We keep hearing the same complaint from the oral surgery departments that buy our forceps. They want a reusable mouth gag that an assistant can put in from one side, open with one hand and then let go of. It has to bear on the molars and leave the front of the mouth clear for the surgeon. Patients are often half asleep and bite hard, so it must hold against 300 N at the teeth. It should go in when the biting surfaces are only 7 mm apart and open them to at least 25 mm, measured at the middle of the bite. The setting should be no coarser than 2 mm. One finger should release it, with no more than 15 N. A cheek up to 12 mm thick must not get pinched.

It has to fit our 150 mm tray insert and weigh no more than 110 g. At its widest grip it must not need more than a 90 mm hand span. It gets washed and steamed at 134 °C after every patient, so nothing may rust, flake or perish, and nothing sharp may touch lips or gloves.

We'd sell about 3,000 a year. I want the works cost under 70 euros, so please don't design something that lives on the milling machine. We have the usual instrument maker's shop: turning, milling, grinding, polishing, fitting benches. Around town we can buy castings, heat treatment, forgings, springs, wire erosion, plastics moulding, sheet cutting, brazing, plating and standard fasteners.

---

**What the bite asks for**

1. The governing load is 300 N at the middle of the bite, held with no hand on the tool. The molars lie well to the side of anything outside the cheek, so this load twists the tool as well as closing it.
2. The opening must go from under 7 mm to over 25 mm in one squeeze, within a 90 mm hand span and 150 mm of length.

**Getting round the cheek and opening with a squeeze**

3. A screw jack would hold any load. At 1 mm per turn it needs about 20 turns, and that is not one-handed work. I choose two levers on a hinge.
4. The arms do not cross, so squeezing the handles parts the jaws. Crossed arms would have to be opened by spreading the fingers, which is the weak direction of the hand.
5. Each shank hooks sideways round the cheek. The bite centre lies 29 mm ahead of the hinge and 30 mm to the side, and about 15 mm stays free between shank and plate for the cheek.
6. The handles reach 84 mm from the hinge, a gain of 84/29.2 = 2.9 at the tips. Using the full 150 mm would make them about 105 mm long and the closed span about 106 mm, over the limit. At 84 mm the span is about 87 mm.

**Holding the teeth**

7. Each tooth plate is a 17 mm trough with a 2 mm web. Its flange stands about 8 mm above the plate's back and its lip under 5 mm, so the tooth row cannot slide off sideways. Ten milled flutes leave eleven ridges across the floor.
8. Closed, the plates lie back to back, 5.4 mm across the biting faces.

**Surviving the twist**

9. At the front of the hook the bite is about 16 mm away in both directions. That gives 4.9 Nm of bending and 4.8 Nm of twist in a section about 4.5 mm square. I estimate a peak near 900 MPa, still to be tested. This calls for 420 stainless at 48 HRC, with a yield of about 1,250 MPa.
10. At the hinge the sideways offset gives 300 × 30 = 9 Nm of tilt. If the arms were simply lapped, 9 mm discs would prise on the screw with about 9,000/4.5 = 2,000 N, which is the whole proof load of an M3 (5.03 mm² × 400 MPa). So a 3.2 mm tongue sits in a 3.3 mm fork, which takes tilt on both sides. The screw then sees an estimated 500 to 700 N.
11. The fork is 0.4 mm off centre, away from the plates. The cheek that is prised and holds the thread is 2.75 mm thick; the other is 1.95 mm.

**A lock that the bite tightens**

12. A curved rack, centred on the hinge, runs through the lower handle, where a sprung pawl catches it. At the handle tips the rack would need about 82 mm of arc. At 27.6 mm radius the same swing takes 27 mm. The price is force: 300 × 29.2/26.7 = about 330 N on a tooth.
13. Teeth every 2.8° give 29.2 × 0.049 = 1.43 mm per click at the plate centre. Twenty of the 28 gaps can come under the nose. The rounded crests leave it about 0.4 mm of flank on the 2 mm rack: 330/0.8 = about 410 MPa of pressure, well below yield.
14. The pawl's pin is placed so that the tooth force passes about 2 mm to one side of it and draws the nose into mesh. To release, the user squeezes slightly and presses the paddle.
15. The pin is 2 mm in diameter and in double shear: 330/6.3 = 52 MPa.
16. A 6 × 0.8 mm leaf of hard 301 presses on the pawl's heel, 4.5 mm behind the pin. Lifted 0.85 mm, it gives about 18 N; at the release stop, about 34 N. At the paddle's tip that is 34 × 4.5/27, or about 6 N, and about 8 N at its middle.

**Making 3,000 a year without living on the mill**

- **Arms:** drop forged. Milled from solid, each would take about 1 kg of bar for a 40 g arm. A casting could have the shape, but a pore in the hook would sit in the highest stress. Forging asks for 6° of draft, round outer corners, 2 mm webs and a plain pad where the ridges are milled later. Only the working faces are cut.
- **Fork, slot and pocket:** cut with disc cutters, so their ends run out in arcs.
- **Rack:** a flat 2 mm blank, laser cut, with all teeth broached in one stroke, which also rounds their crests. Tumbling then rounds the side edges, which the model shows square. Its root is brazed into the upper arm over about 42 mm² on each face, and both harden in the same heat. The tongue is ground afterwards.
- **Pawl:** drop forged, because the paddle is 7.6 mm wide and the blade 2.4 mm. Nose, heel, knee and eye are milled in one set-up, so they stay true to each other.
- **Leaf:** laser cut from hard strip and left flat. The preload comes from the milled seat, not from a bend.
- **Hinge screw and pin:** 304, turned and cut from drawn wire. Both are soft enough to stake or peen.
- **Bought:** one ISO 1580 M2 × 6 A2 screw for the leaf.
- **Finish:** bare, passivated steel, with nothing to flake in steam.

**Putting it together**

1. Braze the rack into the upper arm and harden them as one.
2. Screw the leaf to the bare lower arm, while a straight driver still reaches.
3. Feed the rack through the slot and bring the tongue into the fork.
4. Turn in the hinge screw until its head seats without pinching the fork, then stake its end.
5. Insert the pawl from outside so that its heel lifts the leaf, then fit and peen the pin.
6. Dress the ends flush, passivate again, lubricate, and try hold and release at every tooth.

**Check against the brief**

- **Entry at 7 mm:** met when slid in along the tooth row, 5.4 mm at the middle and 5.7 mm at the worst end. The flanges and lips stand too high to go in sideways.
- **Opening of 25 mm:** met unloaded, 31.7 mm on the last click. Under the full bite the arms give an estimated 6 mm at 300 N. That leaves 31.7 − 6 = 25.7 mm, to be measured under load because the 6 mm is only estimated. Handles set 3 × 2.8 = 8.4° closer together would lose three clicks, about 3.7 mm, and leave only 22 mm. Hooks twice as stiff, to halve the give, would take up more room in the mouth.
- **Setting within 2 mm:** met, 1.43 mm at the middle and 1.9 mm at the front corners.
- **Holding 300 N:** missed with the usual 1.5 against yield, and the hold itself is to be tested. Estimated peaks are 900 MPa in the hooks and up to 1,200 MPa at points in the hinge. Local yield is expected from about 310 N, so there is little reserve and a violent clench could bend it. Hinge and hooks must be thickened for the usual 1.5 against yield, with peaks below 1,250/1.5 = about 830 MPa, at some cost in mass. The sections of tongue, fork and hook have still to be worked out, against the room in the mouth and the 110 g.
- **Release under 15 N:** about 6 to 8 N once a squeeze has unloaded the tooth, to be tested. Missed for one finger alone under the full bite, where the tooth's pull adds 330 × 2/27, or about 24 N. Moving the pin cannot cure this: friction at the tooth adds some 330 × 0.15 × 7/27 = 13 N to the leaf's 6 N. The pawl stops against the forged handle, which varies by 0.5 mm. The nose clears by about 0.6 mm nominally, but only about 0.2 mm on the fullest forging.
- **Leaf stress:** about 1,000 MPa at the stop against 1,200 MPa. The leanest forgings may leave a slight set, so the pawl's stop on the lower handle must be milled to size; the model still has it as forged.
- **One-handed opening:** to be tested. Raising the full 300 N takes 104 N at the handle tips and about twice that at mid-handle.
- **Cheek of 12 mm:** met, about 15 mm.
- **Front of the mouth clear:** not shown. The hooks reach about 18 mm ahead of the bite centre, so the surgeon's room has to be tried on a dummy head.
- **Length, span, mass:** length and span met, at about 128 mm and 87 mm. The mass is 93 g so far, which leaves 17 g for the thicker hinge and hooks, to be checked once they are sized.
- **Nothing sharp:** to be tried with gloves. The plates' rims are rounded. The rack's teeth stand up to 19 mm out of the lower handle, where pointed ones could catch a glove. So their crests are rounded to 0.15 mm and their side edges are tumbled, as on other open ratchets.
- **Steam at 134 °C:** stainless throughout, with nickel braze; repeated cycles to be tested.
- **70 euros:** not costed. Forgings, brazing, heat treatment and bench time must be priced for 3,000 a year before release. Forging, the flat rack, the unbent spring and the bare finish serve it.

The model that follows does not yet have the thicker hinge and hooks or the pawl's milled stop, and they hold up its release. So does your answer to one question: under a hard bite, may the user squeeze the handles first and then release with one finger?

design.py (build123d, millimetres) builds the pieces and their assembly, and ends with product, the parts list, where each made piece names the folder of its shop programs. Its other words: bodies: what moves as one, the first standing still; joins: how the copies of a body hold; joints: a tree, each at 0 in the pose drawn; after: joints that move first; holds_by: the pair that keeps a setting, or hand, or load; flexible: thin and springy; stops: copies that meet at the end of a range; followers: pushed along until they touch; springs: their two ends; order: each copy with the way it comes from, and how far; show: about six seconds of the product at work; stands: false if it is held, hung or bolted down; set: formed after fitting; bends: pressed aside as the other moves; yearly: how many are made in a year; spec: the ratings, loads, sizes and flows of such a product; turn: leaves its place by turning.

FILE: design.py
"""Mouth gag: two forged arms on one screw, held open by a curved rack and a sprung pawl."""
from functools import cache
from math import cos, radians, sin, tan

from build123d import *


# Arms: the hinge is the Y axis, X runs along the handle, and heights count outward
HANDLE_ANGLE, JAW_ANGLE = 13, 14.2  # each handle and each jaw, off the centre line
ARM_LENGTH, TIP_DROOP = 84, 10
ARM_WIDTH = 8
FLAT_START = -16  # the flat sides run out on the shank and on the handle
DRAFT, EDGE_R = 6, 0.6
INNER_GAP = 0.6  # the inner faces pass the hinge axis at this distance
SEAT_X, SEAT_Z, SEAT_SLOPE, SEAT_LENGTH = 56.5, 2.3, 3, 19  # straight part of the bowed inner face
HOOK_X, HOOK_Y, HOOK_R, HOOK_TURN, NECK = -33.3, -13.6, 11.8, 146, 4.2
# Forged sections: station (degrees on the hook), shift toward the plate, width, height of the outer face, corner radius
TIP_ROW = (80.5, 0, 7.8, 5.2, 2.1)
HANDLE_ROWS = [(69, 0, 8.2, 7, 1.9), (56, 0, 8.5, 7.9, 1.9), (43, 0, 9.1, 8.3, 2.3), (30, 0, 9.5, 8, 2.2),
               (18, 0, 9.3, 7.3, 2.3), (7, 0, 9.1, 7, 2.1)]
SHANK_ROWS = [(-5, 0, 8.7, 6.4, 2.1), (-14, 0.1, 7, 5.5, 2.1), (-23, 0.7, 5.6, 4.9, 1.9), (-30, 1.4, 5, 4.8, 1.9)]
HOOK_ROWS = [(20, 0, 4.9, 4.9, 1.8), (48, 0, 4.7, 4.9, 1.8), (76, 0, 4.5, 4.6, 1.7), (104, 0, 4.4, 4, 1.7),
             (128, 0, 4.4, 3.5, 1.7)]
NECK_ROWS = [(0, 0.1, 4.9, 3.2, 1.8), (2.2, 0.4, 6.2, 2.8, 1.7), (3.9, 0.6, 7.9, 2.3, 1.5), (5.2, 0.6, 8.4, 1.8, 1.2)]

# Tooth plates
PLATE_LENGTH, PLATE_FLOOR, PLATE_BEND, PLATE_FLARE, PLATE_SHIFT = 17, 8.6, 2.6, 20, 0.6
PLATE_WALL = 2  # the thinnest web that a die fills
FLANGE_HEIGHT, LIP_HEIGHT, ARCH_CORNER = 6.2, 2.6, 1  # arches above the bend
PAD_LENGTH, PAD_HEIGHT = 16, 0.5  # forged plain on the floor
FLUTES, FLUTE_PITCH, FLUTE_D, FLUTE_DEPTH, FLUTE_RUN = 10, 1.5, 1.5, 0.4, 7.2  # milled across the pad, they leave the ridges

# Hinge
BOSS_R, RECESS_R, RECESS_CORNER = 4.5, 4.9, 0.8  # the tongue's round root lies outside the cheeks
CHEEK_FILLET = 1.5
FORK_WIDTH, FORK_SAW_D, FORK_SAW_AT = 3.3, 63, (-3.7, 26.5)
FORK_SHIFT = 0.4  # away from the plates: their bite prises at the near cheek, which also holds the thread
TONGUE_WIDTH, TONGUE_GUSSET, TONGUE_ROOT_R = 3.2, 6, 0.5  # its thickness, and its radii in side view and across
HINGE_THREAD, HINGE_PITCH, HINGE_BORE = 3, 0.5, 3.1  # M3 in the hardened near cheek
SHANK_END = (ARM_WIDTH + TONGUE_WIDTH) / 2 - FORK_SHIFT - 0.2  # the tongue turns on the screw's plain shank
HINGE_HEAD_D, HINGE_SINK_D, DRIVER_SLOT, DRIVER_DEPTH = 5.3, 5.6, 0.6, 0.7  # slotted head, sunk in the far cheek
STAKED_D = 3.3  # the screw's end is spread into the mouth of its thread

# Rack, about the hinge axis
RACK_R, RACK_WIDTH, RACK_SWEEP, RACK_THICK = 27.6, 8.2, 77, 2
TEETH, TOOTH_STEP, STEEP_FLANK, SLOPING_FLANK = 28, 2.8, 12, 52  # saw teeth; flanks in degrees off the radius
TOOTH_DEPTH, ROOT_R, CREST_R = 0.75, 0.15, 0.15  # to where the flanks would meet
ENGAGED_GAP = 16  # counted from 0 at the rack's root
POCKET_SAW_D, POCKET_AT, POCKET_RUN, POCKET_WIDTH = 12, (23.4, 0.5), 4, 2.1  # the root is brazed in here
ROOT_PLAY, SHOULDER_R = 0.1, 1.1
SLOT_SAW_D, SLOT_AT, SLOT_RUN, SLOT_WIDTH = 25, (27, 0.4), 1, 2.6  # it guides the pawl; the rack passes 0.3 clear a side

# Pawl, on the pawl arm
PAWL_THICK, PAWL_PIN_AT, EYE_BORE = 2.4, (31.2, -5.2), 2.1
NOSE_ANGLE, NOSE_R, NOSE_LENGTH, NOSE_RELIEF = -21, 0.15, 2.6, 3  # a chisel that the bite draws into its gap
BACKLASH = 0.12  # with no bite on it, the nose lies this far up the sloping flank
HEEL_X, HEEL_R = 35.7, 1.2  # where the spring bears
# Corners of the blade as x, z, radius: over the eye, and from under the heel to the knee
BLADE_FRONT, BLADE_BACK, BLADE_BOTTOM = (28.7, -2.9, 1.8), [(33.5, -9.6, 1.6), (39, -9.6, 2)], (38.3, -12.2, 6)
KNEE, PADDLE_ANGLE = (39, -11), 45
PADDLE_THICK, PADDLE_CROWN, PADDLE_EDGE_R = 1.9, 28, 0.5
PADDLE_OUTLINE = [(0, 1.1), (4, 2.7), (11.5, 3.8), (16.3, 2.5), (17.5, 0)]  # along it, half width
PIN_D, PIN_HOLE, PIN_HEAD_D = 2, 2.05, 2.8  # peened into countersinks

# Leaf spring and its screw
SPRING_WIDTH, SPRING_THICK, SPRING_TAIL, SPRING_TAIL_R, SPRING_TIP_R = 6, 0.8, 6, 2.5, 1
# It is flat when free: the pawl's heel lifts it by SPRING_RISE, 0.85 mm, off the line of its milled seat
SPRING_FLAT, SPRING_BEND_R, SPRING_RISE, SPRING_LEG = 4.5, 4, 3, 20.5  # its elastic curve is drawn as one bend
SEAT_RUN_OUT = SPRING_FLAT + SPRING_LEG + 2  # the seat's cut follows the inner face past the leaf's tip, so no step props the leaf
SCREW_THREAD, SCREW_PITCH, SCREW_LENGTH = 2, 0.4, 6  # ISO 1580 M2 x 6; it ends just inside the handle
SCREW_HEAD_D, SCREW_HEAD_HEIGHT, SCREW_HEAD_R, SCREW_SLOT, SCREW_CHAMFER = 4, 1.3, 0.9, 0.6, 0.25
SCREW_HOLE, SCREW_SINK_D = 2.2, 2.4  # in the spring and in the arm

HINGE_HEIGHT = 34.7
CLOSED, OPEN, RELEASED = -29.9, 26.2, 10.2  # degrees at which hooks, handle tips, and pawl and handle meet
SPREAD = HANDLE_ANGLE + JAW_ANGLE
JAW = Rot(0, SPREAD, 0) * Pos(0, 0, INNER_GAP)  # its XY plane is the back of hook and plate
SEAT = Pos(SEAT_X, 0, -SEAT_Z) * Rot(0, -SEAT_SLOPE, 0)  # on the pawl arm, under the leaf spring
HEEL_Z = (SEAT * Pos(-SPRING_FLAT, 0, 0)).position.Z  # the lifted leaf lies level
FIRST_GAP = NOSE_ANGLE - 2 * HANDLE_ANGLE + ENGAGED_GAP * TOOTH_STEP


def polar(radius, angle):
    return Vector(radius * cos(radians(angle)), radius * sin(radians(angle)))


def side_plane(width):
    """Sketch plane of a side view that is extruded by width, evenly about the arm's middle."""
    return Plane.XZ.offset(-width / 2)


def on_hook(turn):
    """A place on the hook's centre line; its X points on toward the plate."""
    return JAW * Pos(HOOK_X, HOOK_Y) * Rot(0, 0, turn) * Pos(0, HOOK_R) * Rot(0, 0, 180)


PLATE = on_hook(HOOK_TURN) * Pos(NECK + PLATE_LENGTH / 2, PLATE_SHIFT)


@cache
def inner_side():
    """Side view of all that lies beyond an arm's inner face: flat jaw, round knuckle, bowed handle."""
    seat, along = Vector(SEAT_X, SEAT_Z), polar(SEAT_LENGTH / 2, -SEAT_SLOPE)
    knuckle = polar(INNER_GAP, 90 - SPREAD)
    front, rear = knuckle + polar(60, 180 - SPREAD), Vector(ARM_LENGTH + 8, -1)
    with BuildSketch() as side:
        with BuildLine():
            Line(seat - along, seat + along)
            TangentArc(seat + along, rear, tangent=along)
            TangentArc(seat - along, knuckle, tangent=-along)
            Polyline(knuckle, front, (-100, -80), (150, -80), rear)
        make_face()
        fillet(side.vertices().sort_by_distance(knuckle)[0], 8)
    return side.sketch


def section(place, shift, width, height, radius):
    """A forged section across the X of place: drafted sides, round outer corners."""
    with BuildSketch(Plane(place * Plane.YZ.location)) as outline:
        with Locations((shift, -1)):
            Trapezoid(width + 2 * tan(radians(DRAFT)), height + 1, 90 - DRAFT, align=(Align.CENTER, Align.MIN))
        fillet(outline.vertices().group_by(Axis.Y)[-1], radius)
    return outline.sketch.face()


@cache
def forged_bar():
    """Handle, shank and hook as one flowing bar."""
    forward, tip = Rot(0, 0, 180), Pos(TIP_ROW[0], 0) * Rot(0, TIP_DROOP, 0)
    sections = [section(tip * forward, *TIP_ROW[1:])]
    sections += [section(Pos(x, 0) * forward, *row) for x, *row in HANDLE_ROWS]
    sections += [section(JAW * Pos(x, 0) * forward, *row) for x, *row in SHANK_ROWS]
    sections += [section(on_hook(turn), *row) for turn, *row in HOOK_ROWS]
    sections += [section(on_hook(HOOK_TURN) * Pos(x, 0), *row) for x, *row in NECK_ROWS]
    with BuildPart() as bar:
        loft(sections)
        revolve(sections[0].split(Plane.XZ), Axis(tip), 180)  # round tip
        with BuildSketch(side_plane(120)):
            add(inner_side())
        extrude(amount=120, mode=Mode.SUBTRACT)
        fillet(bar.edges(Select.NEW).filter_by(GeomType.LINE, reverse=True), EDGE_R)
    return bar.part


@cache
def tooth_plate():
    """A trough along X as forged, with its flange at +Y, its lip at -Y and a plain pad on its floor."""
    turn, centre = 90 - PLATE_FLARE, Vector(PLATE_FLOOR / 2, PLATE_BEND)
    foot = centre + polar(PLATE_BEND, -PLATE_FLARE)
    with BuildPart() as plate:
        with BuildSketch(Plane.YZ.offset(-PLATE_LENGTH / 2)):
            with BuildLine():
                for radius in (PLATE_BEND, PLATE_BEND - PLATE_WALL):
                    bend = CenterArc(centre, radius, -90, turn)
                    Line((-centre.X, centre.Y - radius), bend @ 0)
                    CenterArc((-centre.X, centre.Y), radius, -90, -turn)
                mirror(Line(foot, bend @ 1), Plane.YZ)
            make_face()
        extrude(amount=PLATE_LENGTH)
        for spin, height in ((0, FLANGE_HEIGHT), (180, LIP_HEIGHT)):
            with BuildSketch(Plane(Rot(0, 0, spin) * Pos(0, foot.X, foot.Y) * Rot(turn, 0, 0))):
                with BuildLine():
                    chord = Line((PLATE_LENGTH / 2 - ARCH_CORNER, 0), (ARCH_CORNER - PLATE_LENGTH / 2, 0))
                    SagittaArc(chord @ 1, chord @ 0, height - ARCH_CORNER)
                make_face()
                offset(amount=ARCH_CORNER)
                split(bisect_by=Plane.XZ, keep=Keep.BOTTOM)
            extrude(amount=PLATE_WALL)
        rim = plate.faces().filter_by(lambda face: face.bounding_box().size.X < 1 or (face.radius or 0) > PLATE_FLOOR)
        edges = rim.edges()
        fillet([edge for edge in edges if edges.count(edge) == 1], EDGE_R)  # both borders of the rim
        with BuildSketch(side_plane(PLATE_FLOOR + PLATE_BEND)), Locations((0, PLATE_WALL)):
            Trapezoid(PAD_LENGTH, 2 * PAD_HEIGHT, 70)
        extrude(amount=PLATE_FLOOR + PLATE_BEND)
    return plate.part


def flutes():
    """The open, round-bottomed grooves between a plate's ridges."""
    with BuildPart() as part:
        with BuildSketch() as half:
            SlotCenterToCenter(FLUTE_RUN, FLUTE_D, rotation=90)
            split(bisect_by=Plane.YZ)
        revolve(axis=Axis.Y)
    level = Pos(0, 0, PLATE_WALL + PAD_HEIGHT - FLUTE_DEPTH + FLUTE_D / 2)
    return [PLATE * level * place * part.part for place in GridLocations(FLUTE_PITCH, 0, FLUTES, 1).local_locations]


def boss_outline(foot_radius, upright=False):
    """Side view of the tongue, or with upright sides of a cheek: a round end that blends into the inner face."""
    with BuildSketch() as boss:
        # Inside the arm; the tongue's is taller, so that its gusset finds enough of the jaw's face
        Rectangle(5 * BOSS_R, BOSS_R if upright else 1.2 * BOSS_R, align=(Align.CENTER, Align.MIN))
        add(inner_side(), mode=Mode.SUBTRACT)
        Circle(BOSS_R)
        if upright:
            Rectangle(2 * BOSS_R, BOSS_R - 1.1, rotation=-HANDLE_ANGLE, align=(Align.CENTER, Align.MIN))
        fillet([v for v in boss.vertices() if Vector(v).length < BOSS_R + 1 and inner_side().distance_to(v) < 0.001], foot_radius)
    return boss.sketch


def arm(flange_spin):
    """What both arms share: the bar with its sides cut flat, and the tooth plate."""
    with BuildPart() as part:
        add(forged_bar())
        with Locations((FLAT_START, 0)), GridLocations(0, ARM_WIDTH + 2, 1, 2):
            Box(2 * ARM_LENGTH, 2, 40, align=(Align.MIN, Align.CENTER, Align.CENTER), mode=Mode.SUBTRACT)
        add(PLATE * Rot(0, 0, flange_spin) * tooth_plate())
        add(flutes(), mode=Mode.SUBTRACT)
    return part.part


def pin_places(at):
    """Both mouths of a cross hole through an arm."""
    return [Pos(at[0], side * ARM_WIDTH / 2, at[1]) * Rot(-90 * side, 0, 0) for side in (1, -1)]


def cheek_room():
    """Side view of what is milled away on each side of the tongue."""
    with BuildSketch() as room:
        Rectangle(6 * BOSS_R, 4 * BOSS_R)
        add(inner_side(), mode=Mode.INTERSECT)
        Circle(RECESS_R)
        fillet([v for v in room.vertices() if abs(Vector(v).length - RECESS_R) < 0.001], RECESS_CORNER)
    return room.sketch


def make_rack_arm():
    with BuildPart() as rooms:
        for side in (1, -1):
            with BuildSketch(Plane.XZ.offset(side * TONGUE_WIDTH / 2 - FORK_SHIFT)):
                add(cheek_room())
            extrude(amount=side * ARM_WIDTH)
        fillet(rooms.edges().filter_by_position(Axis.Y, -ARM_WIDTH / 2, ARM_WIDTH / 2).filter_by(Plane.XZ), TONGUE_ROOT_R)
    with BuildPart() as part:
        add(arm(0))
        with BuildSketch(side_plane(ARM_WIDTH - 2)):
            add(boss_outline(TONGUE_GUSSET))
        extrude(amount=ARM_WIDTH - 2)
        add(rooms.part, mode=Mode.SUBTRACT)
        with Locations(Plane.XZ):
            Hole(HINGE_BORE / 2)
        with BuildSketch(side_plane(POCKET_WIDTH)), Locations(POCKET_AT):
            SlotCenterToCenter(POCKET_RUN, POCKET_SAW_D)
        extrude(amount=POCKET_WIDTH, mode=Mode.SUBTRACT)
    return part.part


def make_pawl_arm():
    with BuildPart() as part:
        add(arm(180))
        with BuildSketch(side_plane(ARM_WIDTH)):
            add(boss_outline(CHEEK_FILLET, upright=True))
        extrude(amount=ARM_WIDTH)
        mirror(about=Plane.XY, mode=Mode.REPLACE)
        with Locations(Plane.XZ.offset(-FORK_SHIFT)):
            with Locations(FORK_SAW_AT):
                Cylinder(FORK_SAW_D / 2, FORK_WIDTH, mode=Mode.SUBTRACT)
        with BuildSketch(side_plane(SLOT_WIDTH)), Locations(SLOT_AT):
            SlotCenterToCenter(SLOT_RUN, SLOT_SAW_D)
        extrude(amount=SLOT_WIDTH, mode=Mode.SUBTRACT)
        far, near = pin_places((0, 0))
        with Locations(far):
            CounterSinkHole(HINGE_BORE / 2, HINGE_SINK_D / 2, ARM_WIDTH / 2, 90)
        with Locations(near):
            CounterSinkHole(HINGE_THREAD / 2, STAKED_D / 2, ARM_WIDTH / 2, 90)
        with Locations(pin_places(PAWL_PIN_AT)):
            CounterSinkHole(PIN_HOLE / 2, PIN_HEAD_D / 2, ARM_WIDTH / 2, 90)
        with Locations(SEAT):
            CounterSinkHole(SCREW_THREAD / 2, SCREW_SINK_D / 2, counter_sink_angle=90)
    return part.part


def rack_outline():
    """The rack before its teeth are cut: an arc with a round tip and a root that fills the pocket."""
    with BuildSketch() as outline:
        SlotArc(CenterArc((0, 0), RACK_R - RACK_WIDTH / 2, 20, -RACK_SWEEP - 20), RACK_WIDTH)
        add(inner_side(), mode=Mode.INTERSECT)
        shoulders = outline.vertices().sort_by(Axis.Y)[-2:]
        add(Pos(POCKET_AT) * SlotCenterToCenter(POCKET_RUN, POCKET_SAW_D - 2 * ROOT_PLAY, mode=Mode.PRIVATE) - inner_side())
        fillet([outline.vertices().sort_by_distance(corner)[0] for corner in shoulders], SHOULDER_R)
    return outline.sketch


def tooth_gaps():
    root = Vector(RACK_R - TOOTH_DEPTH, 0)
    with BuildSketch() as gap:
        Polygon(root, root + polar(1.2 * TOOTH_DEPTH, -STEEP_FLANK), root + polar(1.8 * TOOTH_DEPTH, SLOPING_FLANK), align=None)
        fillet(gap.vertices().sort_by(Axis.X)[0], ROOT_R)
    return [Rot(0, 0, FIRST_GAP - n * TOOTH_STEP) * gap.sketch for n in range(TEETH)]


def make_rack():
    with BuildPart() as part:
        with BuildSketch(side_plane(RACK_THICK)) as side:
            add(rack_outline())
            add(tooth_gaps(), mode=Mode.SUBTRACT)
            fillet([v for v in side.vertices() if v.Y < -1 and Vector(v).length > RACK_R - 0.1], CREST_R)  # for gloves
        extrude(amount=RACK_THICK)
    return part.part


def pawl_outline():
    """Side view of the pawl's blade: nose, eye, heel and the root of the paddle. The nose's lower face lies parallel to a steep flank."""
    steep, sloping = NOSE_ANGLE - STEEP_FLANK, NOSE_ANGLE + SLOPING_FLANK
    tip = polar(RACK_R - TOOTH_DEPTH, NOSE_ANGLE) + polar(BACKLASH, sloping)
    over, under = tip + polar(NOSE_LENGTH + 0.6, sloping - NOSE_RELIEF), tip + polar(NOSE_LENGTH, steep)
    root = [Vector(KNEE) + polar(5, -PADDLE_ANGLE) + polar(side * 0.4 * PADDLE_THICK, 90 - PADDLE_ANGLE) for side in (1, -1)]
    corners = [(tip.X, tip.Y, NOSE_R), (over.X, over.Y, 1.6), BLADE_FRONT, (HEEL_X + 1.8 * HEEL_R, HEEL_Z + 0.11, HEEL_R), *BLADE_BACK,
               *[(p.X, p.Y, 0) for p in root], BLADE_BOTTOM, (under.X, under.Y, 2)]
    with BuildSketch() as outline:
        Polygon([c[:2] for c in reversed(corners)], align=None)
        for x, z, radius in corners:
            if radius:
                fillet(outline.vertices().sort_by_distance((x, z))[0], radius)
    return outline.sketch


def paddle():
    """The oval finger plate, crowned on both faces."""
    plane = Plane(Pos(KNEE[0], 0, KNEE[1]) * Rot(0, PADDLE_ANGLE, 0))
    with BuildPart() as part:
        with BuildSketch(plane.offset(-PADDLE_THICK)):
            with BuildLine():
                rim = Spline(PADDLE_OUTLINE + [(u, -v) for u, v in PADDLE_OUTLINE[-2::-1]])
                Line(rim @ 0, rim @ 1)
            make_face()
        extrude(amount=2 * PADDLE_THICK)
        for side in (1, -1):
            with Locations(plane * Pos(0, 0, side * (PADDLE_CROWN - PADDLE_THICK / 2))):
                Cylinder(PADDLE_CROWN, 50, rotation=(0, 90, 90), mode=Mode.INTERSECT)
        fillet(part.edges().filter_by(GeomType.BSPLINE), PADDLE_EDGE_R)
    return part.part


def make_pawl():
    with BuildPart() as part:
        add(paddle())
        with BuildSketch(side_plane(PAWL_THICK)):
            add(pawl_outline())
            with Locations(PAWL_PIN_AT):
                Circle(EYE_BORE / 2, mode=Mode.SUBTRACT)
        extrude(amount=PAWL_THICK)
    return part.part


def make_pin():
    """As set: both ends are peened into their countersinks."""
    end, head = ARM_WIDTH / 2, (PIN_HEAD_D - PIN_D) / 2
    with BuildPart() as part:
        with BuildSketch(Plane.XZ):
            Polygon((0, -end), (PIN_HEAD_D / 2, -end), (PIN_D / 2, head - end), (PIN_D / 2, end - head),
                    (PIN_HEAD_D / 2, end), (0, end), align=None)
        revolve()
    return part.part


def make_leaf_spring():
    """As fitted, lifted by the pawl's heel; the origin lies under the screw hole."""
    with BuildPart() as part:
        with BuildSketch(side_plane(SPRING_WIDTH)):
            with BuildLine():
                flat = Line((SPRING_TAIL, SPRING_THICK / 2), (-SPRING_FLAT, SPRING_THICK / 2))
                bend = JernArc(flat @ 1, flat % 1, SPRING_BEND_R + SPRING_THICK / 2, -SPRING_RISE)
                PolarLine(bend @ 1, SPRING_LEG, direction=bend % 1)
            trace(line_width=SPRING_THICK)
        extrude(amount=SPRING_WIDTH)
        corners = part.edges().filter_by(lambda e: abs(e.length - SPRING_THICK) < 0.01).sort_by(Axis.X)
        fillet(corners[-2:], SPRING_TAIL_R)
        fillet(corners[:2], SPRING_TIP_R)
        Hole(SCREW_HOLE / 2)
    return part.part


def hinge_screw_profile(length, tip_d):
    """Radius and height, from the tip over thread, shank and cone to the top of the head."""
    head, sink, shank = HINGE_HEAD_D / 2, HINGE_SINK_D / 2, HINGE_THREAD / 2
    return [(tip_d / 2, -length), (shank, abs(tip_d / 2 - shank) - length), (shank, shank - sink), (head, head - sink), (head, 0)]


def make_hinge_screw(length=ARM_WIDTH, tip_d=STAKED_D):
    """As set, with its tip spread by staking; the origin is on top of the head."""
    with BuildPart() as part:
        with BuildSketch(Plane.XZ):
            Polygon((0, 0), (0, -length), *hinge_screw_profile(length, tip_d), align=None)
        revolve()
        Box(HINGE_SINK_D, DRIVER_SLOT, 2 * DRIVER_DEPTH, mode=Mode.SUBTRACT)
    return part.part


def make_spring_screw():
    """A slotted pan head screw; the origin is under its head."""
    with BuildPart() as part:
        Cylinder(SCREW_HEAD_D / 2, SCREW_HEAD_HEIGHT, align=(Align.CENTER, Align.CENTER, Align.MIN))
        Cylinder(SCREW_THREAD / 2, SCREW_LENGTH, align=(Align.CENTER, Align.CENTER, Align.MAX))
        fillet(part.edges().sort_by(Axis.Z)[-1], SCREW_HEAD_R)
        chamfer(part.edges().sort_by(Axis.Z)[0], SCREW_CHAMFER)
        with Locations((0, 0, SCREW_HEAD_HEIGHT)):
            Box(SCREW_HEAD_D + 1, SCREW_SLOT, SCREW_HEAD_HEIGHT, mode=Mode.SUBTRACT)
    return part.part


UPPER = Pos(0, 0, HINGE_HEIGHT) * Rot(0, -HANDLE_ANGLE, 0)
LOWER = Pos(0, 0, HINGE_HEIGHT) * Rot(0, HANDLE_ANGLE, 0)


def point(frame, x, z):
    return list((frame * Pos(x, 0, z)).position)

if __name__ == "__main__":
    assembly = Compound(children=[
        LOWER * make_pawl_arm(),  # Pawl arm-1
        UPPER * make_rack_arm(),  # Rack arm-1
        UPPER * make_rack(),  # Rack-1
        LOWER * make_pawl(),  # Pawl-1
        Pos(point(LOWER, *PAWL_PIN_AT)) * Rot(90, 0, 0) * make_pin(),  # Pin-1
        LOWER * pin_places((0, 0))[0] * make_hinge_screw(),  # Hinge screw-1
        LOWER * SEAT * make_leaf_spring(),  # Leaf spring-1
        LOWER * SEAT * Pos(0, 0, SPRING_THICK) * Rot(0, 0, -65) * make_spring_screw(),  # Spring screw-1
    ])

SCREW_WAY = Plane(LOWER * SEAT).z_dir
BITE, BITE_AT = 300, (Rot(0, -HANDLE_ANGLE, 0) * PLATE * Pos(0, 0, PLATE_WALL)).position  # newtons, on the middle of a plate
STEEL = "satin stainless steel"
product = {
    "name": "Surgical mouth gag with ratchet lock",
    "yearly": 3000,

    "pieces": {
        "Pawl arm": {"folder": "pawl_arm", "material": "stainless steel 420", "finish": STEEL},
        "Rack arm": {"folder": "rack_arm", "material": "stainless steel 420", "finish": STEEL},
        "Rack": {"folder": "rack", "material": "stainless steel 420", "finish": STEEL},
        "Pawl": {"folder": "pawl", "material": "stainless steel 420", "finish": STEEL},
        # The 304 of pin and hinge screw is bright drawn, with a proof stress of 400 MPa or more
        "Pin": {"folder": "pin", "material": "stainless steel 304", "finish": STEEL, "set": True},
        "Hinge screw": {"folder": "hinge_screw", "material": "stainless steel 304", "finish": STEEL, "set": True},
        "Leaf spring": {"folder": "leaf_spring", "material": "stainless spring steel 301", "finish": STEEL, "flexible": True},
        "Spring screw": {"bought": "slotted pan head screw ISO 1580 M2x6 A2", "material": "stainless steel 304", "finish": STEEL,
                         "threads": [{"male": True, "d": SCREW_THREAD, "pitch": SCREW_PITCH, "from": [0, 0, 0], "to": [0, 0, -SCREW_LENGTH]}]},
    },
    "bodies": {
        "pawl arm": ["Pawl arm-1", "Hinge screw-1", "Pin-1", "Leaf spring-1", "Spring screw-1"],
        "rack arm": ["Rack arm-1", "Rack-1"],
        "pawl": ["Pawl-1"],
    },
    "joins": [
        ["Rack-1", "Rack arm-1", "braze"],  # nickel filler, in a vacuum furnace, jigged from the hinge bore, hardened in the same heat
        ["Pin-1", "Pawl arm-1", "stake"],
        ["Hinge screw-1", "Pawl arm-1", "stake"],  # turned in until its head seats, without pinching the fork, then locked
    ],
    "joints": [
        # Only closing needs the release; in opening the pawl clicks over the teeth by itself
        {"name": "squeeze", "type": "hinge", "on": "pawl arm", "moves": "rack arm", "at": point(LOWER, 0, 0),
         "axis": [0, 1, 0], "range": [CLOSED, OPEN], "after": {"release": RELEASED}, "holds_by": ["Pawl-1", "Rack-1"]},
        {"name": "release", "type": "hinge", "on": "pawl arm", "moves": "pawl", "at": point(LOWER, *PAWL_PIN_AT),
         "axis": [0, -1, 0], "range": [0, RELEASED]},
    ],
    "stops": [
        {"joint": "squeeze", "at": CLOSED, "between": ["Rack arm-1", "Pawl arm-1"]},
        {"joint": "squeeze", "at": OPEN, "between": ["Rack arm-1", "Pawl arm-1"]},
        {"joint": "release", "at": 0, "between": ["Pawl-1", "Rack-1"]},  # the nose seats in a gap
        {"joint": "release", "at": RELEASED, "between": ["Pawl-1", "Pawl arm-1"]},
    ],
    "followers": [{"joint": "release", "between": ["Pawl-1", "Rack-1"], "toward": -1}],
    "bends": [["Leaf spring-1", "Pawl-1"]],
    "springs": [{"copy": "Leaf spring-1", "from": ["pawl arm", point(LOWER * SEAT, 0, 0)], "to": ["pawl", point(LOWER, HEEL_X, HEEL_Z)]}],
    "order": [
        {"group": "rack arm", "steps": [{"put": ["Rack arm-1"]}, {"put": ["Rack-1"], "from": [0.2, 0, -1], "travel": 15}]},
        {"put": ["Pawl arm-1"]},
        {"put": ["Leaf spring-1"], "from": list(SCREW_WAY), "travel": 10},
        {"put": ["Spring screw-1"], "from": list(SCREW_WAY), "travel": 12},
        {"put": ["@rack arm"], "turn": {"at": point(LOWER, 0, 0), "axis": [0, 1, 0], "angle": -20}, "path": [[3, 0, 5], [7, 0, 30]]},
        {"put": ["Hinge screw-1"], "from": [0, 1, 0], "travel": 15},
        {"put": ["Pawl-1"], "path": [[1, 0, -0.3], [-2.4, 0, -4], [0, 0, -3], [10, 0, -12]]},  # its heel lifts the leaf
        {"put": ["Pin-1"], "from": [0, 1, 0], "travel": 15},
    ],
    "show": [
        {"move": {"release": RELEASED}, "seconds": 0.4},
        {"move": {"squeeze": -10 * TOOTH_STEP}, "seconds": 1},
        {"move": {"release": 0}, "seconds": 0.4},
        {"move": {"squeeze": 9 * TOOTH_STEP}, "seconds": 2.6, "steady": True},
        {"move": {"release": RELEASED}, "seconds": 0.4},
        {"move": {"squeeze": 0}, "seconds": 0.8},
        {"move": {"release": 0}, "seconds": 0.4},
    ],
    "stands": False,  # held in the hand
    "spec": {
        "size": [130, None, None], "grams": 93,
        "use": "held, wet, steam sterilised", "celsius": [5, 134], "drop_mm": 1000,
        "loads": [{"on": "Rack arm-1", "newtons": BITE, "way": [0, 0, -1], "at": [BITE_AT.X, BITE_AT.Y, HINGE_HEIGHT + BITE_AT.Z]},
                  {"on": "Pawl arm-1", "newtons": BITE, "way": [0, 0, 1], "at": [BITE_AT.X, BITE_AT.Y, HINGE_HEIGHT - BITE_AT.Z]}],
    },
}
